Small job shops and component makers need a compact six-axis industrial arm for light welding, cutting and machine tending. They lack floor space for a large robot, and their work often lies inside fixtures. The arm stands on a bench and is driven from a separate control cabinet. Tools are made to the arm's own flange drawing.

The air carries dust and some hot spatter. The arm is wiped down weekly. If power fails, it must hold its load, and it must still know its position when power returns.

We are a small machine builder with our own machine shop and will make 300 arms a year. Tooling for any one part may cost €5,000 at most, and two fitters do all the assembly.

| Item | Target or limit |
|---|---|
| Payload, at the tool face | 4 kg |
| Reach, first axis to wrist centre | 862 mm |
| Travel, axes 1 to 6 | ±150°; 100° forward, 75° back; 50° down, 160° up; ±170°; ±100°; ±300° |
| Speed, axes 1 to 6 | 300, 250, 350, 400, 400, 600°/s |
| Repeatability | ±0.05 mm |
| Mass without cabinet | 36 kg at most |
| Access | forearm, wrist straight, passes a 180 mm round opening at any roll |
| Bench | four M10 bolts on 160 × 160 mm |
| Cabinet | 220 V single phase, 1.5 kW; its cable ends in a size 16B hood with 72 contacts of 10 A |
| Air to the forearm | two 4 mm lines, 6 bar |
| Power off | load held; position kept for 4 months |
| Works cost without cabinet | €5,500 |

**Design reasoning**

**Reach and the load at the shoulder**

I start with the link lengths, because they set every torque. The second axis stands 50 mm ahead of the first. The upper arm is 390 mm long. The forearm is 420 mm, with its roll axis 40 mm above the elbow axis. Stretched out, that gives 50 + 390 + √(420² + 40²) = 862 mm. The tool face is 86 mm further on.

The worst static case is the arm level and loaded. The payload alone puts 4 × 9.81 × 0.898 = 35 N m on J2. I estimate 69 N m more from the links, so J2 holds about 104 N m. At J3 the payload gives 4 × 9.81 × 0.508 = 20 N m, and about 38 N m with the forearm and wrist. At J4 and J5 it gives 4 × 9.81 × 0.086 = 3.4 N m. J1 has no weight to lift but must swing an estimated 8.5 kg m².

**Gearing without free play**

A planetary gearbox with 3 arcmin of backlash would let the tool move 0.00087 × 898 = 0.8 mm. That rules it out against ±0.05 mm. I use strain wave units with their own crossed roller bearings on all six axes.

Frameless motors built round hollow gears would be neat, but they would use up the cost target. Standard 200 V servos with built-in brakes and absolute encoders are cheaper. The question is where to put them. In line with J2, outside its reducer, a 137 mm motor would stand more than 190 mm from the middle plane. I lay it across the shoulder under the axis, where it ends 82 mm out on the far side, and drive the reducer by belt. J1, J3, J4 and J5 also get belts. J6 is driven directly, with its motor lying through the J5 axis.

J2 decides the motor size. Its belt is 24 to 30 teeth and its reducer 100:1, so 125:1 in all. At 70% efficiency a 400 W motor gives 1.27 × 125 × 0.7 = 111 N m, which leaves almost nothing over 104. The 600 W motor gives 167 N m.

The reducer is the tighter limit. Size 25 is rated 87 N m for life at 2,000 rpm, 140 N m on average and 204 N m at peak. I can't go larger. The seat of its 107 mm flange has a radius of 54 mm, and the threads of the nearest cover screws begin at 56 mm. So 104 N m can be a load for part of the cycle only, not for moving at full stretch all day. How large a part stays open until the buyer names the working cycle.

The others have room. After the same 70%, the motors give 80 N m at J1, 71 at J3, about 18 at J4 and J5, and 11 at J6. The reducers are rated 63, 44, 16, 10 and 5.4 N m.

J1's motor stands upright in the base with its face 104 mm above the bench. An ordinary 60-frame motor, 120 mm long, would end 16 mm below the foot. A flat 80-frame one is 99 mm long and fits.

**Forks that also carry the cables**

Upper arm, elbow and wrist each turn between two cheeks. The left cheek takes the reducer. The right one takes a turned 6061 stub in a sealed ball bearing, 60 × 78 × 10 at J2 and J3. A one-sided joint would save the stub, but it would leave all the bending to one cheek and the cables outside. In normal work the bearing carries little, as the links and payload beyond J2 weigh only about 200 N. A stall on J2's forward stop puts about 3 kN on it. The bearing slides on its stub and takes no thrust, so it doesn't fight the crossed rollers.

The stubs are hollow, and J1 and J4 have hollow reducers lined with acetal tubes, so the harness stays inside. Its leads are rated for 360° of twist per metre. J1 has 487 mm free: 165 / 0.487 = 339°/m. J3 is the tightest, with 120° each way over 350 mm, or 343°/m. That is only 5% inside the rating, so the fitters must leave at least 120 / 360 = 0.333 m free there, and a cycling test must prove the leads. Clips grip the bundle on both sides of J1 to J4. In-line plugs in the base and elbow divide it into three lengths, and each plug is slim enough to be drawn through the hollow joints. The two air lines go the same way.

**Castings at 300 a year**

Die-casting tools would far exceed €5,000 each, and milling the hollow links from solid would waste most of the metal. Sand-cast A356 suits them better, with thirteen patterns. Their cost isn't shown yet. Each pattern with its core boxes must be quoted at €5,000 or less, or that casting made simpler. One elbow cover serves both sides of the arm, and so does one forearm cover.

Sand casting asks for 1° of draft and 1.5 mm of stock on milled faces. Main walls are 4.5 to 6 mm and covers 3.5 mm. Cored motor windows leave 3 mm all round, for 1.5 mm of belt adjustment and 0.8 mm of casting scatter.

The upper arm could be one closed casting, but its long core would be held only at the ends. I split it on the middle plane, so each core is open along its length. Six M5 screws and two dowels join the halves.

Motor plates are laser-cut steel with slots for tensioning. Flat covers and gaskets are also cut by laser, so they need no dies. Under the cast covers, lands round the screws stop a 1 mm rubber gasket at 0.8 mm.

**Getting into a 180 mm opening**

The J5 motor lies across the forearm. With its shaft it is 115 mm long and reaches 64.5 mm from the centre line. The cover's roof is 69.8 mm out, and the bracket studs end at 77.8 mm. Their outer corners sweep a circle of about 160 mm.

**End stops**

J1 has a soft stainless pin, 12 mm thick, that meets rubber pads on a rib in the base. A stall puts 137 / 0.073 = 1.9 kN on it. In a crash it bends and is replaced, which spares the castings. J2 lands forward on a rubber strip at a lever of 49 mm. In a stall the reducer's peak torque and 93 N m of weight put (204 + 93) / 0.049 = 6 kN on it. A second strip stops J2 backward. J3 has rubber pads, and J5 a screw running in a groove. J4 and J6 turn through more than a full circle, so the controller's limits must end them.

**Putting it together and keeping it running**

The arm is built from the base up. At each fork the reducer goes in from the left, its output is screwed on from the right, and the stub follows. Each belt is hooked over its flanged motor pulley on the bench, then slides sideways onto the reducer's plain pulley. The leads are drawn in from the wrist end, and the cast covers go on last. Two fitters must build 300 / 2 = 150 arms each a year. I haven't worked out the hours, so the first arms must be timed.

The encoders' lithium cell sits under a screw cap in the rear plate, so it is changed from outside with the controller on. Changing the J1 or J4 belt means pulling the harness plugs through it, and J1's drive is reached from below, with the arm off its bench.

**Check against the brief**

- Payload, 4 kg: met in static torque. J2's 104 N m is above its reducer's 87 N m life rating but under the 140 N m average limit, so constant motion at full stretch cuts its life to about (87 / 104)³ = 59% of the rated one at 2,000 rpm. Its life in the real cycle must be worked out before release.
- Reach: met, 862 mm.
- Travel: met, with ±165°; 110° forward and 85° back; 55° down and 185° up; ±190°; ±115°; ±360°.
- Speed: met by ratio, at 360, 288, 420, 444, 450 and 720°/s. J2, J5 and J6 need the motors' full 6,000 rpm for that. Speed with the full load is to be tested.
- Repeatability: to be tested.
- Mass: to be tested; I estimate 32 kg without the second brakes.
- Opening: met, about 160 mm before users add brackets and air tubes.
- Bench bolts: met. Two 8 mm dowel holes let the arm return to its place.
- Cabinet: the connector fits, with 66 of 72 pins used. The second brakes can share the first ones' pins, which leaves six for two three-wire sensors; room for their leads in the harness is to be checked. The motors' ratings add up to 1,700 W, so they can't all give full power at once on 1.5 kW. Real cycles are to be tested.
- Air: two 4 mm lines fitted, with unions and couplings rated 10 bar against 6; flow to be tested.
- Load held: met with whole belts, missed if J2's or J3's breaks. J2's brake holds 1.91 × 125 = 239 N m against 104. The brakes sit on the motor side of the belts, so a broken belt leaves that link unbraked. Before release J2 and J3 need a second brake on the reducer's side of the belt, under deeper covers. There it must hold at least 104 / 100 = 1.0 N m at J2 and 38 / 80 = 0.5 N m at J3; its size, its seat and the covers' depth are still to be worked out. It must close when power fails, and by a sensor on the link when the belt does, as the encoders sit on the motors. A test must show whether J4 and J5 hold the loaded wrist with their belts off; if not, those belts must be renewed at a set age, as there is no room for more brakes.
- Position kept: met by calculation. 2,600 mAh / 0.6 mA = 4,300 h, about six months from a fresh cell. Nights off drain it too, so to keep 4 months (2,900 h) in hand it must be changed after 1,400 h off.
- Dust and spatter: gaskets under the cast covers and the rear plate, lip seals in the reducers; to be tested, together with the weekly wipe-down.
- Cost: not costed; parts and labour must be priced against €5,500 before release. Standard servos, belts, sand castings and shared covers serve it; the second brakes and their sensors add to it.

Other trades remain. The tool face is the reducer's own output, not an ISO 9409-1 flange. The stops are meant for half speed. I estimate 200 MPa in one sharp corner of the shoulder in such a crash backward. Sand-cast A356-T6 yields at about 165 MPa, so the shoulder misses this. Before release the corner must be rounded in the pattern, to a radius still to be worked out, and the crash tested. From full speed the cabinet must brake first, by safety-rated limits on position and speed, which may need dearer encoders. These limits must be proved at full speed and load before release. The model still has the sharp corner, and it lacks the second brakes, their sensors and the deeper covers.

design.py (build123d, millimetres) builds the pieces and their assembly, and ends with product, the parts list, where each made piece names the folder of its shop programs. Its other words: bodies: what moves as one, the first standing still; joins: how the copies of a body hold; joints: a tree, each at 0 in the pose drawn; couples: gears, screws, belts and cables; cables: drawn only; order: each copy with the way it comes from, and how far; show: about six seconds of the product at work; stands: false if it is held, hung or bolted down; mounted: what a wall, door or bench holds; yearly: how many are made in a year; spec: the ratings, loads, sizes and flows of such a product; drives: what moves each axis; tools: tool points with their payload. Part 1 of 5:

FILE: design.py
"""Six-axis compact industrial arm, 4 kg payload, 862 mm to the wrist centre.

Each link is drawn in its own frame: x forward, y to the left along the pitch axes, z up.
The drives lie on the left of each fork, the harness on the right.
"""

import math
from collections import namedtuple
from functools import cache

from build123d import *


def polar(radius, angle, about=(0, 0)):
    return about[0] + radius * math.cos(math.radians(angle)), about[1] + radius * math.sin(math.radians(angle))


def bolt_circle(pcd, count, about=(0, 0), first=0):
    return [polar(pcd / 2, first + 360 * k / count, about) for k in range(count)]


def corners(a, b, about=(0, 0)):
    return [(about[0] + i * a, about[1] + j * b) for i, j in ((1, 1), (-1, 1), (-1, -1), (1, -1))]


# ---------------------------------------------------------------- axes and pose
J2 = (50, 325)  # ahead of the first axis, above the bench
UPPER_ARM = 390
J3 = (0, UPPER_ARM)
J4_OFFSET = 40
FOREARM = 420
J5 = (FOREARM, 0)
FLANGE = 86  # wrist centre to the tool face
POSE = dict(J1=42, J2=-28.5, J3=6.5, J4=-105, J5=-57, J6=12)  # from home: upper arm upright, forearm level
TRAVEL = dict(J1=(-165, 165), J2=(-85, 110), J3=(-185, 55), J4=(-190, 190), J5=(-115, 115), J6=(-360, 360))

# ---------------------------------------------------------------- foundry and fastener sizes
DRAFT = 1
SLOPE = math.tan(math.radians(DRAFT))
STOCK = 1.5  # left on cast faces that are machined
WALL = 5
THIN_WALL = 4.5  # elbow, forearm, wrist and the rim under the elbow covers
COVER_WALL = 3.5
BLEND = 3  # on the main inside corners of the castings; those of bosses and ribs are sharp
LEAD_IN = 0.5
EDGE_BREAK = 0.3  # on the cut edges that a hand meets: by the mill, or in the tumbler on the shorter covers; it isn't drawn
GASKET, GASKET_GAP = 1, 0.8  # as cut and as squeezed
LAND = {3: 5, 4: 6.4}  # round each screw a cover bears metal on metal, which sets the squeeze
PITCH = {3: 0.5, 4: 0.7, 5: 0.8, 6: 1, 8: 1.25, 10: 1.5}
CLEAR = {3: 3.4, 4: 4.5, 5: 5.5, 6: 6.6, 10: 11}
HEAD = {3: 5.5, 4: 7, 5: 8.5, 6: 10, 8: 13, 10: 16}  # ISO 4762
BUTTON_HEAD = {3: 5.7, 4: 7.6, 10: 17.5}  # ISO 7380
KEY = {3: 2.5, 4: 3, 5: 4, 6: 5, 8: 6, 10: 8}
COUNTERBORE = {3: 6.4, 4: 8}
COUNTERSINK = {3: 6.8, 4: 9}  # ISO 10642
MARK = 2  # width of the zero marks: at an axis's zero, the lines on its two links meet
# The end stops are faced with NBR of 90 Shore A. They bear a stall at the drive's peak unharmed, and stop the loaded arm from half speed
# with the castings whole; from higher speeds the cabinet's monitored limits brake first.

# ---------------------------------------------------------------- bought drives
Reducer = namedtuple("Reducer", "size ratio flange flange_z pcd count m body body_z out out_z out_pcd out_count out_m out_depth shaft shaft_z bore")
J1_GEAR = Reducer(25, 80, 115, (0, 9), 102, 12, 4, 90, (-27.5, 17), 76, 21, 57, 12, 4, 6, 42, -33.5, 29)
J2_GEAR = Reducer(25, 100, 107, (-8, 0), 97, 12, 4, 84, (-12, 26), 67, 30, 48, 12, 5, 10, 14, -28, 0)
J3_GEAR = Reducer(20, 80, 90, (-8, 0), 81, 12, 4, 70, (-12, 18), 56, 22, 40, 8, 5, 10, 14, -28, 0)
J4_GEAR = Reducer(17, 50, 84, (0, 7), 74, 12, 3, 64, (-28.5, 16), 54, 20, 40, 12, 3, 4.5, 32, -35.5, 19)
J5_GEAR = Reducer(14, 80, 70, (-5, 0), 62, 8, 3, 54, (-6.5, 13), 38, 17, 22, 8, 3, 6, 8, -17, 0)
J6_GEAR = Reducer(14, 50, 73, (0, 7), 65, 6, 4, 56, (-8, 16), 31, 20, 23, 6, 4, 8, 16, -6, 0)
PILOT = 2  # depth of the recess that centres each output

# AC servos: z = 0 is the flange face, the shaft looks up. ends: flange, stator, brake, encoder.
Servo = namedtuple("Servo", "frame ends brake encoder pilot pcd holes m shaft shaft_z plug")
FLAT_SERVO = Servo(80, (8, 48, 76, 99), 60, 56, 70, 90, 4, 5, 14, 25, (9, 12, 14))
ARM_SERVO = Servo(60, (8, 68, 98, 120), 60, 52, 50, 70, 4, 5, 14, 28, (8, 11, 16))  # power and brake leave by a moulded outlet, on a flying lead
SHOULDER_SERVO = ARM_SERVO._replace(ends=(8, 85, 115, 137))
WRIST_SERVO = Servo(40, (5, 50, 77, 95), 40, 40, 30, 46, 2, 4, 8, 20, (6, 7, 12))
TOOL_SERVO = WRIST_SERVO._replace(plug=(5, 10, 12))  # no sockets: both its leads are moulded into an outlet on the end cap
SERVO_PILOT = 2.5
MOTOR_ROOM = 3  # round a motor in a cored window: its belt's travel, the casting's 0.8 of scatter, and some to spare
SHAFT_KEY = {14: (5, 2), 8: (3, 1.2)}  # DIN 6885: width, height over the shaft

# Round-tooth belts: pitch, width, teeth of the motor's pulley, the reducer's pulley and the belt.
# The motor's pulley has two flanges and guides the belt; the reducer's has none, so that the slack belt slides on and off it sideways.
Belt = namedtuple("Belt", "pitch width driver driven teeth")
J1_BELT = Belt(5, 9, 32, 36, 61)
J2_BELT = Belt(5, 9, 24, 30, 75)
J3_BELT = Belt(5, 9, 24, 24, 92)
J4_BELT = Belt(3, 6, 28, 44, 84)
J5_BELT = Belt(3, 6, 28, 28, 108)
Tooth = namedtuple("Tooth", "land back depth groove")  # from the pitch line; a pulley's groove, deep and wide
TOOTH = {5: Tooth(0.57, 1.2, 2.2, 3.2), 3: Tooth(0.38, 0.8, 1.3, 2)}
PULLEY_FLANGE, PULLEY_RIM, PULLEY_PLAY = 1.2, 1.8, 0.75  # flanges: thick, over the pitch line, beside the belt


def pitch_radius(pitch, teeth):
    return pitch * teeth / math.tau


def pulley_side(belt):
    """From the belt's middle to the outside of a flange."""
    return belt.width / 2 + PULLEY_PLAY + PULLEY_FLANGE


def flush(face, servo, belt):
    """Where a belt runs: each bought pulley is set flush with the end of its shaft."""
    return face + servo.shaft_z - pulley_side(belt)


def centres(belt):
    """The distance between the pulleys at which the belt is tight."""
    a, b = pitch_radius(belt.pitch, belt.driver), pitch_radius(belt.pitch, belt.driven)
    free = belt.pitch * belt.teeth - math.pi * (a + b)
    return (free + math.sqrt(free**2 - 8 * (a - b) ** 2)) / 4


Bearing = namedtuple("Bearing", "bore outer width")
ARM_BEARING = Bearing(60, 78, 10)  # 6812
WRIST_BEARING = Bearing(30, 42, 7)  # 6806
Stub = namedtuple("Stub", "flange thick pcd count first m pilot bore")
ARM_STUB = Stub(88, 5, 79, 6, 0, 4, 70, 52)
WRIST_STUB = Stub(56, 4, 48, 4, 45, 3, 38, 24)
STUB_FLOAT = 0.5  # the support bearing slides on its journal and takes no thrust; its seat's shoulder and the stub's shut it in
PILOT_PLAY, JOURNAL_PLAY, SEAT_GRIP = 0.03, 0.02, 0.025  # off a pilot's diameter, a journal's (g6) and a bearing seat's (N7)
# Rubber-lined steel P-clips, DIN 3016. Each is a little smaller than its bundle, whose leads fill three quarters of it
CLIP_BORE = {"plate": 15, "base": 16, "shoulder": 16, "upper arm": 15, "elbow": 13, "elbow outlet": 11, "forearm": 11, "wrist lead": 7}
CLIP_WIDE, CLIP_BAND, CLIP_LEGS, CLIP_M = 12, 2.3, 1.6, 5  # the band and its lining are drawn as one
CLIP_RISE = {clip: CLIP_BAND + d / 2 for clip, d in CLIP_BORE.items()}  # the middle of the bundle, over the clip's seat
CLIP_REACH = {clip: 7.5 + d / 2 for clip, d in CLIP_BORE.items()}  # from there to the screw
HARNESS_BOSS = 12  # under each clip and earth terminal
# In-line connectors: a holder with a clip-in socket for each lead. Each lead has a slim plug of its own at its end toward the base, and is drawn
# in plug first: 13 x 10 passes the J1 tube and 10 x 7 the J4 tube, beside the leads that are in already
Sockets = namedtuple("Sockets", "plug columns rows rise")  # rise: the underside of the first row
BASE_SOCKETS, ARM_SOCKET = Sockets((13, 10), 2, 5, 6.5), Sockets((13, 10), 1, 1, 6.5)
ELBOW_SOCKETS, WRIST_SOCKETS = Sockets((10, 7), 2, 3, 1.5), Sockets((10, 7), 2, 1, 6.5)
SOCKET_LONG, SOCKET_WALL, PLUG_IN, PLUG_OUT = 16, 1.5, 6, 9
SOCKET_FOOT, SOCKET_SCREWS = (9, 2.5), [(-20.5, 0), (15.5, 0)]  # wide and thick; from the sockets' mouths

# ---------------------------------------------------------------- base
FOOT, FOOT_HEIGHT, FOOT_CORNER = 210, 18, 10
FOOT_BOLTS = corners(80, 80)
FOOT_DOWELS, FOOT_DOWEL = [(96, 64), (-96, -64)], (8, 10)  # H7, for two pins in the bench: the robot goes back where it stood
BARREL_R, BASE_TOP, BASE_WALL = 94, 172, 6
BOX_BACK, BOX_HALF, BOX_Z, BOX_NECK = -148, 78, (11, 170), 61
BOX_BEVEL = 4
REAR_OPENING, REAR_REBATE = (-59, 28, 59, 154), (-64, 23, 64, 159)  # the gasket lies between the two, inside the screws
REAR_GASKET, REBATE_DEPTH, REBATE_CORNER = 2, 1.3, 9  # closed-cell foam; the plate bears on the casting all round it
REAR_SCREWS = corners(68, 72, (0, 91))
REAR_SUNK_SCREWS = corners(26, 72, (0, 91)) + [(68, 91), (-68, 91)]
REAR_PLATE = 4
J1_SEAT, DECK, WELL_R = 149, 9, 82
J1_OUT, J1_HUB = J1_SEAT + J1_GEAR.out_z, 7  # the output face, and the wall on it
J1_MOTOR, J1_MOTOR_FACE, J1_BELT_Z = (-centres(J1_BELT), 0), 104, 114
J1_PLATE = 4
J1_PULLEY_HUB = J1_MOTOR_FACE + FLAT_SERVO.shaft_z - J1_BELT_Z  # the motor's pulley is set by its hub, flush with the end of the shaft
J1_PLATE_SCREWS = [(x, y) for x in (-20, -41) for y in (-50, 50)]
BOTTOM_OUTLINE = [(94, 36), (44, 88), (-44, 88), (-94, 42), (-94, -42), (-44, -88), (44, -88), (94, -36)]
BOTTOM_SCREWS = [(67, 67), (-67, 67), (-67, -67), (67, -67)]
BOTTOM_RECESS, BOTTOM_PLATE = 4, 1.5  # the J1 motor and belt are reached through it, with the robot off its bench
# J1 stop: a pin of soft stainless steel under the turntable meets a pad on either side of a low rib in the base's well, at 166.4 degrees. A stall
# puts 1.9 kN on it. In a crash the pin bends, at 14 kN at most, and spares both castings: the 42 J of half speed bend it by 17 degrees.
# It is then sawn off, drilled and tapped, drawn out and renewed
J1_STOP_R, J1_PIN, J1_PIN_SEAT = 73, (12, 50), 30
J1_PIN_BOSS, J1_PIN_FOOT = (30, 209), (56, 187)  # across, and their tops
J1_RIB, J1_RIB_END, J1_RIB_TOP, J1_RIB_DRAFT = 16, -60.5, 162, 2
STOP_PAD, STOP_PAD_X = (14, 8, 3), -71
BASE_SOCKETS_AT, BASE_CLIP = (20, -58), (52, 0)  # under the deck, level with the motor plate; reached through the bottom plate
SPARE_THREAD = (-133, 5)  # for a cable bracket, and too small to lift the robot by
BOX_PADS = [((-141, -24, -125, 16), 7.5, 2.5), ((-119, -15, -107, -1), 2.5, 7), ((-138, -68, -129, -59), 4, 3)]  # on the box's top: outline, corner, height
EARTH_LUG, EARTH_LUG_X, EARTH_LUG_THICK = (-50, 96), (-128, -117), (9, 7)  # at its screw and at its root: thin enough for the wall to feed it
FOOT_WASHER = (10.5, 20, 2)  # ISO 7089 M10
BENCH = 10  # the foot bolts reach this far into the bench, and end at z = 0

# Size 16B heavy-duty connector, from the rear plate outward
PLUG_Z, PLUG_SIZE, PLUG_FLANGE = 75, (43, 93.5), (113, 4.5)
PLUG_SCREWS, PLUG_WINDOW = corners(16, 51.5), (35, 86)
PLUG_HOUSING, PLUG_SEAL, HOOD_WAIST, HOOD_TOP, HOOD_END = 25, 3, 56, 99, (40, 77)
INSERT_DEPTH, INSERT_PINS = 10, (6, 12)  # the robot has the pins, the cabinet's live cable the sockets
HOOD_PANEL, HOOD_PIN = 0.7, (21.5, 37)
GLANDS = [(0, 19.5), (0, -19.5)]
LEVER, LEVER_RIVET = [(21, 23.5, 5.5), (20.5, 51.5, 4), (38, 36.5, 5), (41, 27.5, 3), (33, 28.5, -3)], (32.5, 26)
LEVER_TAB = (59.5, 20)  # the tip of its thumb plate

# On and inside the rear plate
EARTH_STUD = (-8, 146)
CELL_AT, CELL = (-38, 138), (14.5, 50.5)  # IEC 60086 size AA; it is changed from outside, under a screw cap
HOLDER, HOLDER_FLANGE, HOLDER_CAP = (20, 58), (25, 2.5), (16, 6)  # thread and length; across and thick; the cap's thread and its length
PLATE_CLIP = (-24, 46)
AIR_INLETS = [(-44, 38), (-44, 56)]
BOARD_AT, BOARD = (40, 90), (34, 100, 1.6)
BOARD_POST, HARNESS_POST = 8, 18  # self-clinching standoffs, flush outside: their heights over the plate
CLINCH_HOLE = {3: 4.2, 5: 7.1}
BOARD_HOLES = corners(12, 45)
BOARD_OUTLETS, BOARD_INLET = [(-8, -33 + 11 * k) for k in range(6)], (7, 34)
OUTLET_PITCH, INLET_PITCH = 2, 2.5  # JST PH for the encoders and JST XH for the cell, so that neither plug fits the other's socket

# ---------------------------------------------------------------- shoulder, and the forks of J2 and J3
TABLE_R, TABLE_Z = 101, (174, 191)
DOME_R = 61  # the turntable's shoulder between the cheeks
CHEEK_R, CHEEK_FOOT = 63, 67
FORK, SEAT, SEAM = 46, 55, 72  # half widths: inside the fork, the drives' seats, the covers' seam
HUB = 44.5  # half width of what turns in the fork
SHOULDER_COVER_R = 100  # the covers are cut from a bent pipe with a ball end
SHOULDER_FLOOR, SHOULDER_TOP = 181, 263.5
SHOULDER_NOSE = (34, 10, 30)  # the floor of the fork rounds off from here, with this radius, into this slope
SHOULDER_SCREWS = [polar(CHEEK_R - 5, a, J2) for a in (16, 106, 140)] + [(-24, 322), (-52, 258), (-61.5, 202), (62.5, 205), (78, 262)]
SHOULDER_TAPS = {(38, 275): 101, (-5, 290): 98}  # bosses for the user's cable brackets, and their faces
BRACKET_BOSS, BRACKET_THREAD = 9, 6.5
COVER_SEAT = 4  # under the heads of the M4 cover screws
HATCH, HATCH_OPENING, HATCH_PLATE, HATCH_FLAT = 84, 68, 1.5, 38  # the flat keeps its front edge from the arm
HATCH_SCREWS = bolt_circle(77, 4, first=45)
# Forward, the arm lands at 116 degrees on a strip in a milled bed at the edge of the nose, and a bulkhead in the arm backs its face. A stall with
# the load puts 6 kN on it. From half speed it gives 4.6 mm at 17 kN, half of it on each bearing, before metal meets at 122 degrees
NOSE_TILT, STOP_STRIP, STOP_STRIP_AT = 23.5, (64, 16, 12), 49  # the bed's slope; long, wide and thick; its lever
STOP_BEAM = 10  # the wall under the bed
# Backward, it lands at 88 degrees on a second strip, over the rear wall and clear of the arm's grooves; another bulkhead backs its face there
BACK_BED_X, BACK_BED_Z = -59, SHOULDER_TOP - 0.5
BACK_LEDGE, BACK_LEDGE_HALF = (-70, 228, -54, 270), 40  # under that bed: its section, which the dome and the fork's floor cut off
LEDGE_HOLLOW, LEDGE_HOLLOW_HALF = (-62, 228, -42, 256), 34  # its core leaves walls of 6 to 8
J2_BELT_ANGLE = 55
J2_MOTOR = polar(-centres(J2_BELT), J2_BELT_ANGLE, J2)
J2_PLATE_SCREWS = [(29, 210), (29, 243), (-24, 269)]
HARNESS_WAY = (55, 247)  # through the right cheek: its front and its top
ARM_PLATE, ARM_BELT_Y = 5, flush(SEAT, ARM_SERVO, J2_BELT)
SHOULDER_CLIP, SHOULDER_EARTH, SHOULDER_CLIP_SEAT = (44, 264), (-2, 268), 60
POINTER = 121  # its tip; the zero line of J1 runs under it

# ---------------------------------------------------------------- upper arm
ROOT_R, ROOT_HALF, ARM_EDGE = 58, 41, 5
PAD, PAD_R, ELBOW_CHEEK_R = (0, 215), 47, 54  # the ends of the long covers
FLANK = [(ROOT_HALF, 20), (44, 100), (53, 160), (63, 190), (68, 222)]  # half width along the arm
CROTCH, CROTCH_CORNER = 131, 36  # below J3
CHEEK_BEVEL, BEVEL_END = 5, (322, 40)  # on the fork's inner edges; where it starts to run out, and on what radius
NECK_RELIEF = 4  # the bevel is so much deeper there in front, where the neck passes at the lower end of J3
HALF_SCREWS = [(side * x, z) for x, z in ((52, 10), (48, 91), (44, 162)) for side in (1, -1)]
HALF_SEAT, GROOVE = 10, 12.4  # the halves meet on the middle plane
HALF_DOWELS, DOWEL, DOWEL_BOSS = [(0, -52), (-41, 215)], (5, 16), 12
ELBOW_SCREWS = [(side * x, z) for x, z in ((33, 189), (44, 272), (47.5, 355)) for side in (1, -1)] + [polar(ELBOW_CHEEK_R - 5, 90, J3)]
ELBOW_TAPS = [(16.5, 303), (-16.5, 303)]
ELBOW_COVER_LEDGE = (18, 12)  # height, and length at the lower end
ELBOW_COVER = [(0, 0), (6, 0.2), (13, 2.2), (20, 8), (25, 17), (28, 28), (29, 39)]  # height, inset
J3_MOTOR = (0, UPPER_ARM - centres(J3_BELT))
J3_PLATE_SCREWS = [(-24, 261), (24, 261), (0, 182)]
ARM_CLIP, ARM_EARTH, ARM_CLIP_SEAT = (-16, 264), (3, 266), 64
ARM_SOCKET_AT, ARM_SOCKET_SEAT = (24, 288), 58  # for the J3 motor's flying lead, under the right cover
BULKHEADS, BULKHEAD, BULKHEAD_WAY = (STOP_STRIP_AT, 103), 7, (26, 20)  # behind the J2 stops; thick; half the opening for the harness
RIM_STAYS = [(46.5, 350), (45, 316)]  # inside the right cheek's rim, front and back, where the J3 stop meets it
ZERO_BLOCK, ZERO_BLOCK_SCREWS = (11, 6), (53, 68)
ZERO_BLOCK_Z = UPPER_ARM + ZERO_BLOCK[0] / 2  # at J3's zero its lower edge is flush with the upper end of the scale

# ---------------------------------------------------------------- elbow and neck
ELBOW_HALF, ELBOW_EDGE = 43, 6
ELBOW_X, ELBOW_Z = (-56, 82), (-62, 85)
ELBOW_CHIN, ELBOW_CHIN_R, ELBOW_BLOCK = 64, 32, -6
CHIN_RELIEF = (22, 7, -24)  # where it starts across the elbow, its depth at the side, its upper end
SCALE_R, SCALE_ANGLES, SCALE_PLATE = (49.5, 60.5), (-40, 0), 2
SCALE_SEAT = ELBOW_HALF - STOCK  # milled, so that the scale passes the cast cheek at 2.5
SCALE_SCREWS = [polar(55, a) for a in (-8, -32)]
ELBOW_ZERO_SCREW = (77, 23)  # with the neck's, a second pair of marks for J4, which meet at -109 degrees
ELBOW_RIB, RIB_HOLLOW = [(55, 35), (36, 41), (48, 25)], [(50.5, 34), (42, 36.5), (47.5, 29.5)]
# J3 stop: a lug on the elbow's right side, in line with its front wall, has a pad for each end; they meet the rim of the right cheek squarely.
# From half speed a pad gives 3.6 mm at 8.5 kN
J3_STOPS = [(57, 46), (-187.5, 62)]  # the angle, and the pad's lever
ELBOW_PAD, J3_LUG_Y, J3_LUG_TOP = (20, 16, 8), (50, 67), 74  # long, high and thick; the lug's milled seats, from the middle plane; its upper end
ELBOW_LUGS, ELBOW_LUG_X = [(-31, 34), (-31, 60), (31, 30)], (-39, -27)  # for the clip from J3, the earth terminal and the clip to J4
SOCKET_LUG, SOCKET_LUG_X, SOCKET_EAR = (31, 61), (-18, -6), (4, -7, 3)  # the holder's ear: its hole, across and under the holder, and its thickness
ELBOW_REAR_SCREWS = [(y, z) for y in (-34, 34) for z in (ELBOW_Z[0] + 9, ELBOW_Z[1] - 9)]
ELBOW_REAR_COVER = [(0, 0), (5, 0.2), (9, 1.5), (12, 4.5), (13.5, 10)]  # height, inset
J4_AXIS = (0, J4_OFFSET)
J4_SHIM = 0.5
J4_SEAT = ELBOW_X[1] + J4_SHIM
J4_OUT = J4_SEAT + J4_GEAR.out_z
J4_MOTOR = (0, J4_OFFSET - centres(J4_BELT))
J4_POSTS, J4_POST = [polar(27.5, a) for a in (68, 112, 248, 292)], 18
J4_PLATE = 5
J4_MOTOR_FACE = J4_SEAT + J4_GEAR.body_z[0] - J4_POST - J4_PLATE
J4_BELT_X = flush(J4_MOTOR_FACE, WRIST_SERVO, J4_BELT)
NECK_X, NECK_HALF, NECK_CORNER = (84, 143), 47.5, 13
NECK_ZERO_SCREW, NECK_TAPS = (89, 2), [(94, 25), (124, 25)]
NECK_SPOTS = (47, 46.5)  # their spot faces
NECK_WEB = 6
NECK_SPIGOT, NECK_DOWEL = 60, (0, 37)  # the spigot centres the forearm, the dowel clocks it
NECK_SCREWS = corners(30, 22)  # driven through the forearm's open sides with a ball-ended bit, 15 degrees off their axes

# ---------------------------------------------------------------- forearm and wrist
FOREARM_R, FOREARM_FACET = 47, (30, 18)  # half height; the cut corners, long and deep
FOREARM_REAR = 8
WRIST_FORK, WRIST_SEAT, WRIST_SEAM, WRIST_HUB = 41.5, 47.5, 52.5, 40
FOREARM_TIP = (FOREARM - 4, 0)  # centre of the round end
WRIST_CROTCH = (71, 81)  # radius at the cheeks and in the middle
CROTCH_WALL = 4
MOTOR_WEB_END, MOTOR_WEB_TIE = 335, 40  # the web under the J5 motor's plate stops short of the crotch's corners; a tie so wide joins its wall
FOREARM_SCREWS = [(x, side * z) for x, z in ((173, 41.5), (288, 42.7), (403, 42.7)) for side in (1, -1)] + [(NECK_X[1] + 5, 0), (FOREARM_TIP[0] + 42.7, 0)]
FOREARM_COVER_SEAT, FOREARM_COVER_RIM, FOREARM_COVER_HUMP = 3.5, 8.5, 16.5
HUMP_X, HUMP_R = 245, 38
FOREARM_STUDS, STUD_HEIGHT = [(365, 15), (365, -15)], 8
STUD_THREAD = 5  # the studs and their bosses stand over the J5 belt, and end clear of its edge
J5_MOTOR, J5_MOTOR_FACE = (FOREARM - centres(J5_BELT), 0), 44.5
J5_BELT_Y = flush(J5_MOTOR_FACE, WRIST_SERVO, J5_BELT)
J5_STOP_R, J5_GROOVE, J5_SWEEP = 34, (7, 5.5), 115.7  # an M6 screw in the right cheek runs in a groove of the wrist: wide, deep, and to either side
J5_STOP = (FOREARM - J5_STOP_R, 0)
J5_PLATE, J5_PLATE_SCREWS = 5, corners(13, 28, J5_MOTOR)
AIR_PORTS = [(228, -12), (254, -12)]
FOREARM_CLIP, WRIST_SOCKETS_AT, WRIST_CLIP, FOREARM_EARTH = (194, -21), (240, -27), (273, -24), (228, 34)
SHELF_Y, SHELF_Z, SHELF = (31, 38), -32, 20  # it carries these under the right cover: its two faces; the middle and width of its seat
WRIST_R, NOSE_R, TAIL_R, TAIL_X = 45, 39.5, 34, -53
WRIST_LUG = (10, 11, 47)  # under the wrist's right side, with the zero line of J5: long, wide, and how far it reaches
J6_SEAT = FLANGE - J6_GEAR.out_z
J6_ADAPTER, J6_SPIGOT = 10, (37, 3.5)  # its spigot enters the reducer's back
J6_MOTOR_FACE = J6_SEAT + J6_GEAR.body_z[0] - J6_ADAPTER
J6_ADAPTER_SCREWS = bolt_circle(47, 4)
TAIL_SCREWS, TAIL_CAP = bolt_circle(61.5, 4), 1.5

# ---------------------------------------------------------------- cable tubes and motor plates
Tube = namedtuple("Tube", "outer bore length flange thick screws")
J1_TUBE = Tube(27, 23, 74, 46, 3, bolt_circle(38, 3, first=60))
J4_TUBE = Tube(18, 15, 76, 33, 3, bolt_circle(26, 3, first=90))
PLATE_CORNER, TENSION = 6, 1.5  # each plate slides this far to either side
J1_PLATE_OUTLINE = [(-16, 52), (-45, 52), (-102, 35), (-102, -35), (-45, -52), (-16, -52)]
J4_PLATE_OUTLINE = [(15.5, -48), (15.5, 40), (12, 68), (-12, 68), (-15.5, 40), (-15.5, -48)]
J5_PLATE_OUTLINE = corners(18, 29, J5_MOTOR)
J2_PLATE_OUTLINE = [(32, 203), (32, 246), (-20, 272), (-28, 272), (-43, 251), (-43, 203)]
J3_PLATE_OUTLINE = [(3, 180), (24, 196), (26, 264), (-26, 264), (-24, 196), (-3, 180)]


# ================================================================ sketches and features that the pieces share


def plane_at(axis, level):
    """The sketch plane square to an axis; its two coordinates are the other two, in the order x, y, z."""
    return {"x": Plane.YZ.offset(level), "y": Plane.XZ.offset(-level), "z": Plane.XY.offset(level)}[axis]


def placed(axis, level, at, way=1):
    """A location on that plane whose z looks along the axis (way 1) or against it."""
    plane = plane_at(axis, level)
    return Plane(plane.from_local_coords(at), plane.x_dir, Vector(*(way * (axis == a) for a in "xyz"))).location


def chain(circles, inset=0):
    """The outline that runs anticlockwise round circles (a, b, radius) on their tangents; a negative radius is hollow."""
    pairs = zip(circles, circles[1:] + circles[:1])
    normals = [math.degrees(math.atan2(q[1] - p[1], q[0] - p[0]) - math.acos((p[2] - q[2]) / math.dist(p[:2], q[:2]))) for p, q in pairs]
    with BuildSketch() as sketch:
        with BuildLine():
            for k, (*at, radius) in enumerate(circles):
                enter, leave, after = normals[k - 1], normals[k], circles[(k + 1) % len(circles)]
                turn = (leave - enter) % 360 if radius > 0 else -((enter - leave) % 360)
                ThreePointArc(*(polar(radius - inset, enter + turn * part, at) for part in (0, 0.5, 1)))
                Line(polar(radius - inset, leave, at), polar(after[2] - inset, leave, after[:2]))
        make_face()
    return sketch.sketch.face()


def rounded(points, radius):
    return chain([(*point, radius) for point in points])


def oblong(box, radius, inset=0):
    a0, b0, a1, b1 = box
    radius = max(radius - inset, 1.5)
    return rounded(corners((a1 - a0) / 2 - inset - radius, (b1 - b0) / 2 - inset - radius, ((a0 + a1) / 2, (b0 + b1) / 2)), radius)


def stack(axis, *sections, smooth=False):
    """A loft along an axis through (level, outline) sections."""
    with BuildPart() as body:
        loft([plane_at(axis, level) * outline for level, outline in sections], ruled=not smooth)
    return body.part


def prism(axis, outline, start, end):
    with BuildPart() as body:
        extrude(plane_at(axis, start) * outline, end - start, dir=[axis == a for a in "xyz"])
    return body.part


def blended(body, axis, radius=BLEND):
    """The body with the edges of its two end faces rounded."""
    with BuildPart() as soft:
        add(body)
        ends = soft.faces().sort_by(getattr(Axis, axis.upper()))
        fillet(ends[0].edges() + ends[-1].edges(), radius)
    return soft.part


def block(x, y, z):
    return Solid.make_box(max(x) - min(x), max(y) - min(y), max(z) - min(z), Plane((min(x), min(y), min(z))))


def turned(profile):
    """A solid of revolution about z from (radius, z) points."""
    with BuildPart() as body:
        with BuildSketch(Plane.XZ):
            with BuildLine():
                Polyline(profile, close=True)
            make_face()
        revolve(axis=Axis.Z)
    return body.part


def posts(axis, points, d, start, end, taper=0):
    """Round bosses or holes from one level to another, narrowing by taper."""
    height, shrink = abs(end - start), abs(end - start) * math.tan(math.radians(taper))
    post = Solid.make_cone(d / 2, d / 2 - shrink, height) if taper else Solid.make_cylinder(d / 2, height)
    return [placed(axis, start, at, math.copysign(1, end - start)) * post for at in points]


def less(body, *tools):
    with BuildPart() as rest:
        add(body)
        add(list(tools), mode=Mode.SUBTRACT)
    return rest.part


def joined(*bodies):
    with BuildPart() as whole:
        for body in bodies:
            add(body)
    return whole.part


def common(body, limit):
    with BuildPart() as both:
        add(body)
        add(limit, mode=Mode.INTERSECT)
    return both.part


# A machined feature. The tool comes along the axis, meets the piece at start and stops at end.
#   face: all inside the box "at"        ring: round a boss, size = (boss, outside)    pocket: the polygon "at", grown by size
#   sink: flat-bottomed round recesses   bore: an IT7 seat with a lead-in              slot: pairs of points, size wide
#   drill, ream: plain holes             tap: blind threads                            tap through: threads that run out
#   relief: a rim but for the lands round its screws, at = (outline, screws)
#   groove: an arc round the origin, at = (radius, first angle, last angle), size wide      countersunk: holes for flat heads of the thread size
Cut = namedtuple("Cut", "kind name axis start end at size", defaults=[0])
TAP_RUNOUT = 2.5  # pitches of drilled hole under a blind thread
DRILL_POINT = 0.18  # of the diameter, 140 degrees


def box_round(outline):
    extent = outline.bounding_box()
    return [round(size) for size in (extent.min.X - 4, extent.min.Y - 4, extent.max.X + 4, extent.max.Y + 4)]


def cutters(cut):
    """The metal that a feature takes away."""
    kind, _, axis, start, end, at, size = cut
    depth, r = abs(end - start), (size[1] if kind == "ring" else size) / 2
    if kind == "face":
        return [prism(axis, oblong(at, 0), start, end)]
    if kind == "relief":
        return [less(prism(axis, oblong(box_round(at[0]), 0), start, end), *posts(axis, at[1], size, start, end))]
    if kind == "pocket":
        return [prism(axis, rounded(at, size), start, end)]
    if kind == "slot":
        return [prism(axis, rounded(list(ends), r), start, end) for ends in at]
    if kind == "groove":
        with BuildSketch() as groove:
            with BuildLine(mode=Mode.PRIVATE) as middle:
                CenterArc((0, 0), at[0], at[1], at[2] - at[1])
            SlotArc(middle.wire(), size)
        return [prism(axis, groove.sketch.face(), start, end)]
    if kind == "ring":
        profile = [(size[0] / 2, 0), (r, 0), (r, depth), (size[0] / 2, depth)]
    elif kind == "bore":
        profile = [(0, 0), (r + LEAD_IN, 0), (r, LEAD_IN), (r, depth), (0, depth)]
    elif kind == "tap":
        core, floor = r - PITCH[size] / 2, depth + TAP_RUNOUT * PITCH[size]
        profile = [(0, 0), (r, 0), (r, depth), (core, depth), (core, floor), (0, floor + 2 * core * DRILL_POINT)]
    elif kind == "countersunk":
        rim, hole = COUNTERSINK[size] / 2, CLEAR[size] / 2
        profile = [(0, 0), (rim, 0), (hole, rim - hole), (hole, depth), (0, depth)]
    elif kind in ("drill", "ream"):
        profile = [(0, 0), (r, 0), (r, depth), (0, depth + size * DRILL_POINT)]
    else:
        profile = [(0, 0), (r, 0), (r, depth), (0, depth)]
    tool = turned(profile)
    return [placed(axis, start, point, math.copysign(1, end - start)) * tool for point in at]


def machined(blank, cuts):
    """The blank with its faces and seats milled, then its holes made."""
    with BuildPart() as piece:
        add(blank)
        for kinds in (("face", "ring"), ("relief",), ("pocket", "slot", "groove", "sink"), ("bore",), ("drill", "ream", "tap", "tap through")):
            if tools := [tool for cut in cuts if cut.kind in kinds for tool in cutters(cut)]:
                add(tools, mode=Mode.SUBTRACT)
    return piece.part


def gear_screws(gear, about=(0, 0)):
    return bolt_circle(gear.pcd, gear.count, about, 180 / gear.count)


def output_screws(gear, about=(0, 0)):
    return bolt_circle(gear.out_pcd, gear.out_count, about, 180 / gear.out_count)


def stub_screws(stub, about=(0, 0)):
    return bolt_circle(stub.pcd, stub.count, about, stub.first)


def clip_screw(clip, at, angle):
    """A clip's screw lies beside its bundle."""
    return polar(CLIP_REACH[clip], angle, at)


def socket_screws(at, angle):
    """The two screws of a connector's holder whose plugs point toward angle."""
    return [polar(along, angle, at) for along, _ in SOCKET_SCREWS]


def harness_cuts(axis, seat, way, clip, earth, *more_clips):
    """The seats and threads of a link's harness clips and earth terminal; they look along way, and stay bare."""
    return [
        Cut("sink", "seats of clip and earth terminal", axis, seat + way * STOCK, seat, [clip, earth, *more_clips], HARNESS_BOSS + 2),
        Cut("tap", "harness clip", axis, seat, seat - way * 8, [clip, *more_clips], CLIP_M),
        Cut("tap", "earth screw", axis, seat, seat - way * 7, [earth], 4),
    ]


def zero_line(joint, axis, start, end, *ends):
    return Cut("slot", f"zero line of {joint}", axis, start, end, [ends], MARK)


def drive_cheek_cuts(gear, about, seam, seat, fork):
    """The left cheek of a fork takes the reducer from outside."""
    return [
        Cut("sink", "seat of the reducer's flange", "y", seam, seat, [about], gear.flange + 1),
        Cut("bore", "pilot of the reducer", "y", seat, fork - 1, [about], gear.body),
        Cut("tap through", "reducer screws", "y", seat, fork - 0.5, gear_screws(gear, about), gear.m),
    ]


def support_cheek_cuts(stub, about, seam, seat, fork):
    """The right cheek takes the hollow stub."""
    return [
        Cut("sink", "seat of the stub's flange", "y", -seam, -seat, [about], stub.flange + 1),
        Cut("bore", "pilot of the stub", "y", -seat, 1 - fork, [about], stub.pilot),
        Cut("tap through", "stub screws", "y", -seat, 0.5 - fork, stub_screws(stub, about), stub.m),
    ]


def output_cuts(gear, hub, seat, wall):
    """The link in a fork: its left side is screwed to the reducer's output, from inside."""
    out = seat - gear.out_z
    return [
        Cut("sink", "room for the reducer", "y", hub, out + PILOT, [(0, 0)], gear.body + 2.5),
        Cut("bore", "pilot of the output", "y", out + PILOT, out, [(0, 0)], gear.out),
        Cut("drill", "output screws", "y", out, out - wall - STOCK, output_screws(gear), CLEAR[gear.out_m]),
        Cut("sink", "seat of the output screws", "y", out - wall - STOCK - 0.5, out - wall, [(0, 0)], gear.out_pcd + HEAD[gear.out_m] + 1.5),
    ]


def bearing_cuts(bearing, hub):
    return [Cut("bore", "seat of the support bearing", "y", -hub, bearing.width - hub, [(0, 0)], bearing.outer - SEAT_GRIP)]


def output_recess(gear, hub, seat):
    """The cored recess that output_cuts cleans up."""
    floor = seat - gear.out_z + STOCK
    return joined(*posts("y", [(0, 0)], gear.body + 2.5 - 2 * STOCK, floor + PILOT, hub + 3), *posts("y", [(0, 0)], gear.out - 2 * STOCK, floor, hub))


def bearing_recess(bearing, hub, inner):
    seat = posts("y", [(0, 0)], bearing.outer - 2 * STOCK, -hub - 3, bearing.width - hub - STOCK)
    return joined(*seat, *posts("y", [(0, 0)], bearing.outer - 6, -hub, -inner))


def motor_window(servo, at):
    """What a motor and its plugs need to pass, as a box."""
    half = servo.frame / 2 + MOTOR_ROOM
    return at[0] - half, at[1] - half, at[0] + half + servo.plug[0], at[1] + half


# ================================================================ base


def base_plan(inset):
    """The barrel, and the connector box that grows out of it."""
    waist, flare = 15, BOX_NECK + 15
    half = [(-79, flare, -waist), (-97, flare, -waist), (-123, BOX_HALF - 9, 9), (BOX_BACK - 20, BOX_HALF - 9, 9)]
    return chain([(0, 0, BARREL_R), *half, *[(x, -y, r) for x, y, r in reversed(half)]], inset)


def j1_rib():
    """The rib of the J1 stop, across: drafted, and blended into the deck."""
    deck, half, lean = J1_SEAT + STOCK, J1_RIB / 2, math.tan(math.radians(J1_RIB_DRAFT))
    foot = half + (J1_RIB_TOP - deck) * lean
    side = [(half, J1_RIB_TOP), (foot, deck), (foot + 2 * BLEND, deck), (foot + 2 * BLEND, J1_SEAT)]
    with BuildSketch() as section:
        Polygon([(-y, z) for y, z in side] + side[::-1], align=None)
        fillet([corner for corner in section.vertices() if math.isclose(abs(corner.X), foot)], BLEND)
    return prism("x", section.sketch.face(), -WELL_R - 4, J1_RIB_END)


BASE_CLIP_SCREW, BASE_SOCKET_SCREWS = clip_screw("base", BASE_CLIP, 0), socket_screws(BASE_SOCKETS_AT, 0)


@cache
def base_skin():
    low, high = BOX_Z
    square = (-FOOT / 2, -FOOT / 2, FOOT / 2, FOOT / 2)
    with BuildPart() as foot:
        add(stack("z", *[(z, oblong(square, FOOT_CORNER, abs(z - low) * SLOPE)) for z in (-STOCK, low, FOOT_HEIGHT)]))
        fillet(foot.edges().group_by(Axis.Z)[-1], 6)
    with BuildPart() as skin:
        add(stack("z", (low, base_plan(0)), (high, base_plan((high - low) * SLOPE))))
        chamfer(skin.edges().group_by(Axis.Z)[-1], BOX_BEVEL)
        add(block((BOX_BACK - STOCK, -FOOT), (-FOOT, FOOT), (0, FOOT)), mode=Mode.SUBTRACT)
        add(foot.part)
        with BuildSketch(Plane.XZ):  # blend into the foot
            with BuildLine():
                blend = SagittaArc((BARREL_R + 6, FOOT_HEIGHT), (BARREL_R - 0.6, FOOT_HEIGHT + 7), 1.5)
                Polyline(blend @ 1, (BARREL_R - 3, FOOT_HEIGHT - 1), (BARREL_R + 6, FOOT_HEIGHT - 1), blend @ 0)
            make_face()
        revolve(axis=Axis.Z)
        add(posts("z", [(0, 0)], 2 * (BARREL_R - 3.2), high - 2 * BOX_BEVEL, BASE_TOP + STOCK, DRAFT))  # rim under the turntable
        for outline, corner, height in BOX_PADS:
            add(stack("z", (high - 1, oblong(outline, corner)), (high + height, oblong(outline, corner, 0.8))))
        add(posts("z", [(0, 0)], 2 * WELL_R + 1, BASE_TOP + 3, J1_SEAT + STOCK, 1.5), mode=Mode.SUBTRACT)  # well of the J1 reducer
        add(j1_rib())
    return skin.part


@cache
def base_room():
    floor, deck, top = BOX_Z[0] + BASE_WALL, J1_SEAT - DECK, BOX_Z[1] - BASE_WALL
    inner = BARREL_R - BASE_WALL
    with BuildPart() as room:
        add(blended(stack("z", (floor, base_plan(BASE_WALL)), (top, base_plan(BASE_WALL + (top - floor) * SLOPE))), "z", 2.5))
        add(block((BOX_BACK + 8, -FOOT), (-FOOT, FOOT), (0, FOOT)), mode=Mode.SUBTRACT)  # rim for the rear plate
        add(posts("z", [(0, 0)], 2 * (BARREL_R - 3), deck, BASE_TOP), mode=Mode.SUBTRACT)
        ribs = [rounded([(x, y) for x, y in J1_PLATE_SCREWS if y * side > 0], 7) for side in (1, -1)]
        for rib in (*ribs, rounded(BASE_SOCKET_SCREWS, 4.5), rounded([BASE_CLIP_SCREW, (inner, 0)], 5.5)):  # they carry the motor plate, the sockets and the clip
            add(prism("z", rib, J1_MOTOR_FACE + J1_PLATE - STOCK, deck + 1), mode=Mode.SUBTRACT)
        lug = chain([(y, EARTH_LUG[1], thick / 2) for y, thick in zip((EARTH_LUG[0], BASE_WALL - BOX_HALF), EARTH_LUG_THICK)])
        add(prism("x", lug, EARTH_LUG_X[0] - STOCK, EARTH_LUG_X[1]), mode=Mode.SUBTRACT)
        add(prism("x", oblong(REAR_OPENING, 6), BOX_BACK - 3, BOX_BACK + 9))
        add(prism("z", chain([(0, 0, inner - 0.5), (-93, 38, 6), (-93, -38, 6)]), -3, floor + 1))
        add(posts("z", [(0, 0)], J1_GEAR.body - 2 * STOCK, deck - 1, J1_SEAT + 2))
    return room.part


def base_cuts():
    rib_face, (y0, z0, y1, z1) = J1_MOTOR_FACE + J1_PLATE, REAR_REBATE
    rebate = corners((y1 - y0) / 2 - REBATE_CORNER, (z1 - z0) / 2 - REBATE_CORNER, (0, (z0 + z1) / 2))
    return [
        Cut("face", "foot", "z", -STOCK, 0, (-108, -108, 108, 108)),
        Cut("pocket", "recess of the bottom plate", "z", 0, BOTTOM_RECESS, BOTTOM_OUTLINE, 9),
        Cut("slot", "seats of the motor plate", "z", rib_face - STOCK, rib_face, [J1_PLATE_SCREWS[::2], J1_PLATE_SCREWS[1::2]], 18),
        Cut("drill", "foot bolts", "z", 0, FOOT_HEIGHT + 1, FOOT_BOLTS, CLEAR[10]),
        Cut("ream", "dowels in the bench", "z", 0, FOOT_DOWEL[1], FOOT_DOWELS, FOOT_DOWEL[0]),
        Cut("tap", "bottom plate screws", "z", BOTTOM_RECESS, BOTTOM_RECESS + 8, BOTTOM_SCREWS, 4),
        Cut("tap", "motor plate screws", "z", rib_face, rib_face + 11, J1_PLATE_SCREWS, 5),
        Cut("slot", "seats of the sockets and the clip", "z", rib_face - STOCK, rib_face, [BASE_SOCKET_SCREWS, (BASE_CLIP, BASE_CLIP_SCREW)], 14),
        Cut("tap", "holder of the sockets", "z", rib_face, rib_face + 7, BASE_SOCKET_SCREWS, 3),
        Cut("tap", "harness clip", "z", rib_face, rib_face + 8, [BASE_CLIP_SCREW], CLIP_M),
        Cut("ring", "rim", "z", BASE_TOP + STOCK, BASE_TOP, [(0, 0)], (2 * WELL_R - 6, 2 * BARREL_R)),
        Cut("sink", "deck", "z", J1_SEAT + STOCK, J1_SEAT, [(0, 0)], J1_GEAR.flange + 3),
        zero_line("J1", "z", BASE_TOP, BASE_TOP - 2, (BARREL_R - 7, 0), (BARREL_R - 2, 0)),
        Cut("bore", "pilot of the J1 reducer", "z", J1_SEAT, J1_SEAT - DECK - 1, [(0, 0)], J1_GEAR.body),
        Cut("tap through", "reducer screws", "z", J1_SEAT, J1_SEAT - DECK - 0.5, gear_screws(J1_GEAR), J1_GEAR.m),
        Cut("tap through", "spare thread", "z", BOX_Z[1] + 3, BOX_Z[1] - BASE_WALL - 0.5, [SPARE_THREAD], 6),
        Cut("face", "rear face", "x", BOX_BACK - STOCK, BOX_BACK, (-82, 8, 82, 174)),
        Cut("pocket", "rebate of the gasket", "x", BOX_BACK, BOX_BACK + REBATE_DEPTH, rebate, REBATE_CORNER),
        Cut("tap", "rear plate screws", "x", BOX_BACK, BOX_BACK + 7.5, REAR_SCREWS + REAR_SUNK_SCREWS, 4),
        Cut("sink", "bare seat of the earth terminal", "x", EARTH_LUG_X[0] - STOCK, EARTH_LUG_X[0], [EARTH_LUG], 14),
        Cut("tap", "earth screw", "x", EARTH_LUG_X[0], EARTH_LUG_X[0] + 7, [EARTH_LUG], 4),
    ]


def make_base():
    return machined(less(base_skin(), base_room()), base_cuts())


# ================================================================ shoulder and its covers


def cheek_outline(inset, foot):
    """A circle round J2, and two arcs that leave the turntable upright and meet it."""
    level, rise = TABLE_Z[1], J2[1] - TABLE_Z[1]
    ends = []
    with BuildSketch() as sketch:
        with BuildLine():
            for side in (1, -1):
                reach = side * CHEEK_FOOT - J2[0]
                radius = (reach**2 + rise**2 - CHEEK_R**2) / (2 * (side * CHEEK_R - reach))
                centre = (side * CHEEK_FOOT + radius, level)
                lean, arc = math.degrees(math.atan2(rise, centre[0] - J2[0])), radius + side * inset
                start = math.degrees(math.asin((foot - level) / arc))
                points = [polar(arc, 180 - a, centre) for a in (start, lean / 2, lean)]
                ThreePointArc(*points)
                ends.append(points)
            ThreePointArc(ends[0][2], polar(CHEEK_R - inset, 60, J2), ends[1][2])
            Line(ends[0][0], ends[1][0])
        make_face()
    return sketch.sketch.face()


def turret(inset, foot):
    """The turntable, rounded in toward the top."""
    centre = (TABLE_R - DOME_R, TABLE_Z[1])
    with BuildPart() as body:
        with BuildSketch(Plane.XZ):
            with BuildLine():
                crown = CenterArc(centre, DOME_R - inset, 0, 80)
                Polyline(crown @ 1, (0, (crown @ 1).Y), (0, foot), (TABLE_R - inset, foot), crown @ 0)
            make_face()
        revolve(axis=Axis.Z, revolution_arc=360)
    return body.part


def shoulder_gap(drop, half):
    """The room for the upper arm; its floor falls away in front."""
    start, radius, slope = SHOULDER_NOSE
    with BuildSketch() as gap:
        with BuildLine():
            nose = CenterArc((start, SHOULDER_TOP + 1 - radius), radius - drop, 90 - slope, slope)
            chin = Vector(polar(70, -slope, tuple(nose @ 0)))
            Polyline(nose @ 1, (-90, (nose @ 1).Y), (-90, 400), (130, 400), (130, chin.Y), chin, nose @ 0)
        make_face()
    return blended(prism("y", gap.sketch.face(), -half, half), "y")


NOSE = Rot(0, NOSE_TILT, 0)  # in this frame the bed of the stop strip is level, and so is the arm's face when it lands
NOSE_AXIS = polar(math.hypot(*J2), math.degrees(math.atan2(J2[1], J2[0])) + NOSE_TILT)
BED_X, BED_Z = NOSE_AXIS[0] + STOP_STRIP_AT, NOSE_AXIS[1] - ROOT_R - STOP_STRIP[2]
BED_ENDS = [(BED_X, side * (STOP_STRIP[0] - STOP_STRIP[1]) / 2) for side in (1, -1)]
BED_CUT = Cut("pocket", "bed of the stop strip", "z", BED_Z + STOP_STRIP[2], BED_Z, corners(3, BED_ENDS[0][1], (BED_X + 3, 0)), STOP_STRIP[1] / 2 + 1)  # open in front
SHOULDER_BOSSES = clip_screw("shoulder", SHOULDER_CLIP, 180), SHOULDER_EARTH


def back_ledge():
    """It carries the backward stop strip down into the dome."""
    return blended(stack("y", *[(y, oblong(BACK_LEDGE, WALL, abs(y) * SLOPE)) for y in (-BACK_LEDGE_HALF, 0, BACK_LEDGE_HALF)]), "y")

@cache
def shoulder_skin():
    side, ledge = SEAM + STOCK, TABLE_Z[1]
    with BuildPart() as skin:
        add(turret(0, TABLE_Z[0] - STOCK))
        for way in (1, -1):  # ledges under the covers
            with BuildSketch(Plane.YZ):
                Polygon(*[(way * y, z) for y, z in ((side, ledge), (110, ledge - 0.7), (110, 300), (side, 300))][::way], align=None)
            extrude(amount=110, both=True, mode=Mode.SUBTRACT)
        add(stack("y", *[(y, cheek_outline((abs(y) - SEAM) * SLOPE, ledge - 6)) for y in (-side, 0, side)]))
        crease = skin.edges().filter_by(GeomType.BSPLINE).filter_by_position(Axis.Z, ledge + 10, SHOULDER_TOP - 10)
        fillet([edge for edge in crease if edge.bounding_box().size.Y > FORK], 2 * BLEND)  # where the cheeks leave the dome
        add(back_ledge())
        add(posts("z", [(0, 0)], J1_GEAR.out + 13, J1_OUT - PILOT - STOCK, TABLE_Z[0]))
        add(stack("x", (TABLE_R - 4, rounded([(-6, 178.5), (0, 177), (6, 178.5), (0, 184)], 2.5)), (POINTER, rounded([(-1, 177.5), (0, 177), (1, 177.5), (0, 178)], 2))))
    return skin.part


@cache
def shoulder_room():
    floor, hub_floor = SEAT + STOCK, J1_OUT + J1_HUB + STOCK
    pocket, window = cheek_outline(WALL, TABLE_Z[1] + 3.5), motor_window(SHOULDER_SERVO, J2_MOTOR)
    with BuildPart() as room:
        add(common(turret(WALL, SHOULDER_FLOOR), block((-TABLE_R, TABLE_R), (-FORK, FORK), (0, 400))))
        add(prism("y", cheek_outline(WALL - 1, TABLE_Z[1]), -FORK, FORK))
        add(common(prism("y", pocket, -floor - 1, -FORK + 1), block((-90, HARNESS_WAY[0]), (-90, 0), (0, HARNESS_WAY[1]))))
        for across, top in (J1_PIN_FOOT, J1_PIN_BOSS):  # the seat of the J1 stop pin, tied to the front wall
            add(prism("z", rounded([(J1_STOP_R, 0), (TABLE_R, 0)], across / 2), SHOULDER_FLOOR - 1, top), mode=Mode.SUBTRACT)
        add(shoulder_gap(WALL + 1, FORK + 1), mode=Mode.SUBTRACT)
        beam = oblong((BED_X - STOP_STRIP[1], BED_Z - STOP_BEAM, BED_X + 2 * STOP_STRIP[1], BED_Z + 6), 6)
        add(NOSE * prism("y", beam, -floor, floor), mode=Mode.SUBTRACT)  # carries the stop strip to both cheeks
        add(blended(prism("y", oblong(LEDGE_HOLLOW, WALL), -LEDGE_HOLLOW_HALF, LEDGE_HOLLOW_HALF), "y"))
        add(prism("y", oblong((window[0] + 5, *window[1:]), 4), -FORK, FORK))  # eases the roof over the motor
        for way in (1, -1):
            add(prism("y", oblong(window, 4), way * (FORK - 1), floor + 1 if way > 0 else -floor - 2 * MOTOR_ROOM))
            add(less(prism("y", pocket, way * floor, way * (SEAM + 3)), *posts("y", SHOULDER_SCREWS, 9, way * SEAT, way * (SEAM + 4))))
        add(posts("y", SHOULDER_BOSSES, HARNESS_BOSS, -SEAT, -SHOULDER_CLIP_SEAT - STOCK), mode=Mode.SUBTRACT)
        add(shoulder_gap(0, FORK))
        add(posts("y", [J2], J2_GEAR.body - 2 * STOCK, FORK - 1, floor + 1))
        add(posts("y", [J2], ARM_STUB.pilot - 2 * STOCK, 1 - FORK, -floor - 1))
        add(posts("z", [(0, 0)], HATCH_OPENING, SHOULDER_TOP - 8, SHOULDER_TOP + 3))
        add(posts("z", [(0, 0)], J1_GEAR.out - 4, hub_floor, SHOULDER_FLOOR + 1))
        add(posts("z", [(0, 0)], J1_TUBE.outer - 2 * STOCK, J1_OUT - 6, hub_floor + 1))
    return room.part


def shoulder_cuts():
    under, hub, floor = TABLE_Z[0], J1_OUT - PILOT, J1_OUT + J1_HUB
    seam = (-75, TABLE_Z[1] + 0.2, 120, 395)
    return [
        Cut("ring", "underside", "z", hub - STOCK, under, [(0, 0)], (J1_GEAR.out + 10, 2 * TABLE_R + 6)),
        Cut("face", "hub", "z", hub - STOCK, hub, (-48, -48, 48, 48)),
        Cut("bore", "pilot of the J1 output", "z", hub, J1_OUT, [(0, 0)], J1_GEAR.out),
        Cut("bore", "seat of the cable tube", "z", J1_OUT, floor + STOCK + 1, [(0, 0)], J1_TUBE.outer),
        Cut("drill", "output screws", "z", J1_OUT, floor + STOCK, output_screws(J1_GEAR), CLEAR[J1_GEAR.out_m]),
        Cut("tap through", "cable tube screws", "z", J1_OUT, floor + STOCK + 0.5, J1_TUBE.screws, 3),
        Cut("ream", "J1 stop pin, pressed in", "z", under, under + J1_PIN_SEAT, [(J1_STOP_R, 0)], J1_PIN[0] - 0.02),
        Cut("drill", "vent of that seat", "z", under, J1_PIN_BOSS[1] + 1, [(J1_STOP_R, 0)], CLEAR[5]),
        zero_line("J1", "z", under, under + 2, (BARREL_R - 7, 0), (POINTER + 1, 0)),
        zero_line("J2", "z", J2[1] + CHEEK_R + 1, J2[1] + CHEEK_R - 0.5, (J2[0], 1 - FORK), (J2[0], -SEAT)),
        Cut("sink", "seat of the hatch", "z", SHOULDER_TOP + 1.5, SHOULDER_TOP, [(0, 0)], HATCH + 2),
        Cut("pocket", "bed of the backward stop strip", "z", SHOULDER_TOP + 1.5, BACK_BED_Z, corners(6, STOP_STRIP[0] / 2, (BACK_BED_X - 6, 0)), BED_CUT.size),  # open behind and at its ends
        Cut("sink", "seat of the output screws", "z", floor + STOCK, floor, [(0, 0)], HATCH_OPENING - 2),
        Cut("tap through", "hatch screws", "z", SHOULDER_TOP, SHOULDER_TOP - WALL - 0.5, HATCH_SCREWS, 3),
        Cut("face", "left seam", "y", SEAM + STOCK, SEAM, seam),
        *drive_cheek_cuts(J2_GEAR, J2, SEAM, SEAT, FORK),
        Cut("pocket", "seat of the motor plate", "y", SEAM, SEAT, J2_PLATE_OUTLINE, PLATE_CORNER + TENSION),
        Cut("tap through", "motor plate screws", "y", SEAT, FORK - 0.5, J2_PLATE_SCREWS, 5),
        Cut("tap", "cover screws", "y", SEAM, SEAM - 8.5, SHOULDER_SCREWS, 4),
        Cut("face", "right seam", "y", -SEAM - STOCK, -SEAM, seam),
        *support_cheek_cuts(ARM_STUB, J2, SEAM, SEAT, FORK),
        *harness_cuts("y", -SHOULDER_CLIP_SEAT, -1, *SHOULDER_BOSSES),
        Cut("tap", "cover screws", "y", -SEAM, 8.5 - SEAM, SHOULDER_SCREWS, 4),
    ]


def make_shoulder():
    return machined(less(shoulder_skin(), shoulder_room(), NOSE * cutters(BED_CUT)[0]), shoulder_cuts())


def shoulder_dome(radius):
    """A pipe that bends from the first axis to J2 and ends there in a ball."""
    rise = J2[1] - TABLE_Z[1]
    bend = (J2[0] ** 2 + rise**2) / (2 * J2[0])
    lean = math.degrees(math.asin(rise / bend))
    planes = [Plane((bend, 0, TABLE_Z[1])) * Rot(0, lean * k / 7, 0) * Pos(-bend, 0, 0) for k in range(-1, 8)]
    rings = [plane * Wire.make_circle(radius) for plane in planes]
    rings += [planes[-1] * Pos(0, 0, h) * Wire.make_circle(math.sqrt(radius**2 - h**2)) for h in (18, 36, 52, 66, 78)]
    return Solid.make_loft(rings)


def shoulder_cover_outline(inset):
    return cheek_outline(inset, TABLE_Z[1] + GASKET_GAP + inset)


@cache
def shoulder_cover_skin():
    rim, top = SEAM - STOCK, SHOULDER_COVER_R + 2
    with BuildPart() as skin:
        add(stack("y", (rim, shoulder_cover_outline(0)), (top, shoulder_cover_outline((top - rim) * SLOPE))))
        add(shoulder_dome(SHOULDER_COVER_R), mode=Mode.INTERSECT)
        for at, face in SHOULDER_TAPS.items():
            add(posts("y", [at], BRACKET_BOSS + 1, face - 6, face, 5))
    return skin.part


@cache
def shoulder_cover_room():
    rim, top, inside = SEAM - STOCK, SHOULDER_COVER_R + 2, SHOULDER_COVER_R - COVER_WALL
    with BuildPart() as room:
        add(stack("y", (rim - 1, shoulder_cover_outline(COVER_WALL)), (top, shoulder_cover_outline(COVER_WALL + 2 * (top - rim) * SLOPE))))
        add(shoulder_dome(inside), mode=Mode.INTERSECT)
        add(posts("y", SHOULDER_SCREWS, 15, top, rim - 2, 2), mode=Mode.SUBTRACT)
        for at, face in SHOULDER_TAPS.items():
            add(posts("y", [at], BRACKET_BOSS + 2, top, face - BRACKET_THREAD - 4.5, 3), mode=Mode.SUBTRACT)
    return room.part


def notches(outline, screws):
    """From each screw square out through the nearest edge."""
    edge = [outline.outer_wire().closest_points(Vertex(*at, 0))[0] for at in screws]
    return [(at, (round(out.X, 1), round(out.Y, 1))) for at, out in zip(screws, edge)]


def cover_cuts(axis, seam, way, outline, screws, m, seat, height):
    """A cover's lands, the seat of its gasket, and the notches in which its screws sit."""
    face = seam + way * GASKET_GAP
    return [
        Cut("face", "lands", axis, seam - way * STOCK, seam, box_round(outline)),
        Cut("relief", "seat of the gasket", axis, seam, face, (outline, screws), LAND[m]),
        Cut("drill", "cover screws", axis, seam, face + way * (seat + 1), screws, CLEAR[m]),
        Cut("slot", "notches for the screw heads", axis, face + way * height, face + way * seat, notches(outline, screws), COUNTERBORE[m]),
    ]


def shoulder_cover_cuts(way):
    taps = [Cut("tap", "bracket thread", "y", way * face, way * (face - BRACKET_THREAD), [at], 4) for at, face in SHOULDER_TAPS.items()]
    return cover_cuts("y", way * SEAM, way, shoulder_cover_outline(0), SHOULDER_SCREWS, 4, COVER_SEAT, 17) + taps


def make_left_shoulder_cover():
    return machined(less(shoulder_cover_skin(), shoulder_cover_room()), shoulder_cover_cuts(1))


def make_right_shoulder_cover():
    with BuildPart() as cover:
        mirror(make_left_shoulder_cover(), Plane.XZ)
    return cover.part


# ================================================================ upper arm, in two halves, and its covers


def pad_outline(inset):
    return chain([(*PAD, PAD_R), (*J3, ELBOW_CHEEK_R)], inset)


def trunk_outline(inset):
    return chain([(0, 0, ROOT_R - SEAM * SLOPE), (*PAD, PAD_R)], inset)


def flank(inset):
    """The arm's side, which flares from the root to the fork."""
    with BuildSketch() as sketch:
        with BuildLine():
            flare = Spline([(y - inset, z) for y, z in FLANK], tangents=[(0, 1), (0, 1)])
            Polyline(flare @ 1, ((flare @ 1).X, 300), (-10, 300), (-10, -80), ((flare @ 0).X, -80), flare @ 0)
        make_face()
    return prism("x", sketch.sketch.face(), -80, 80)
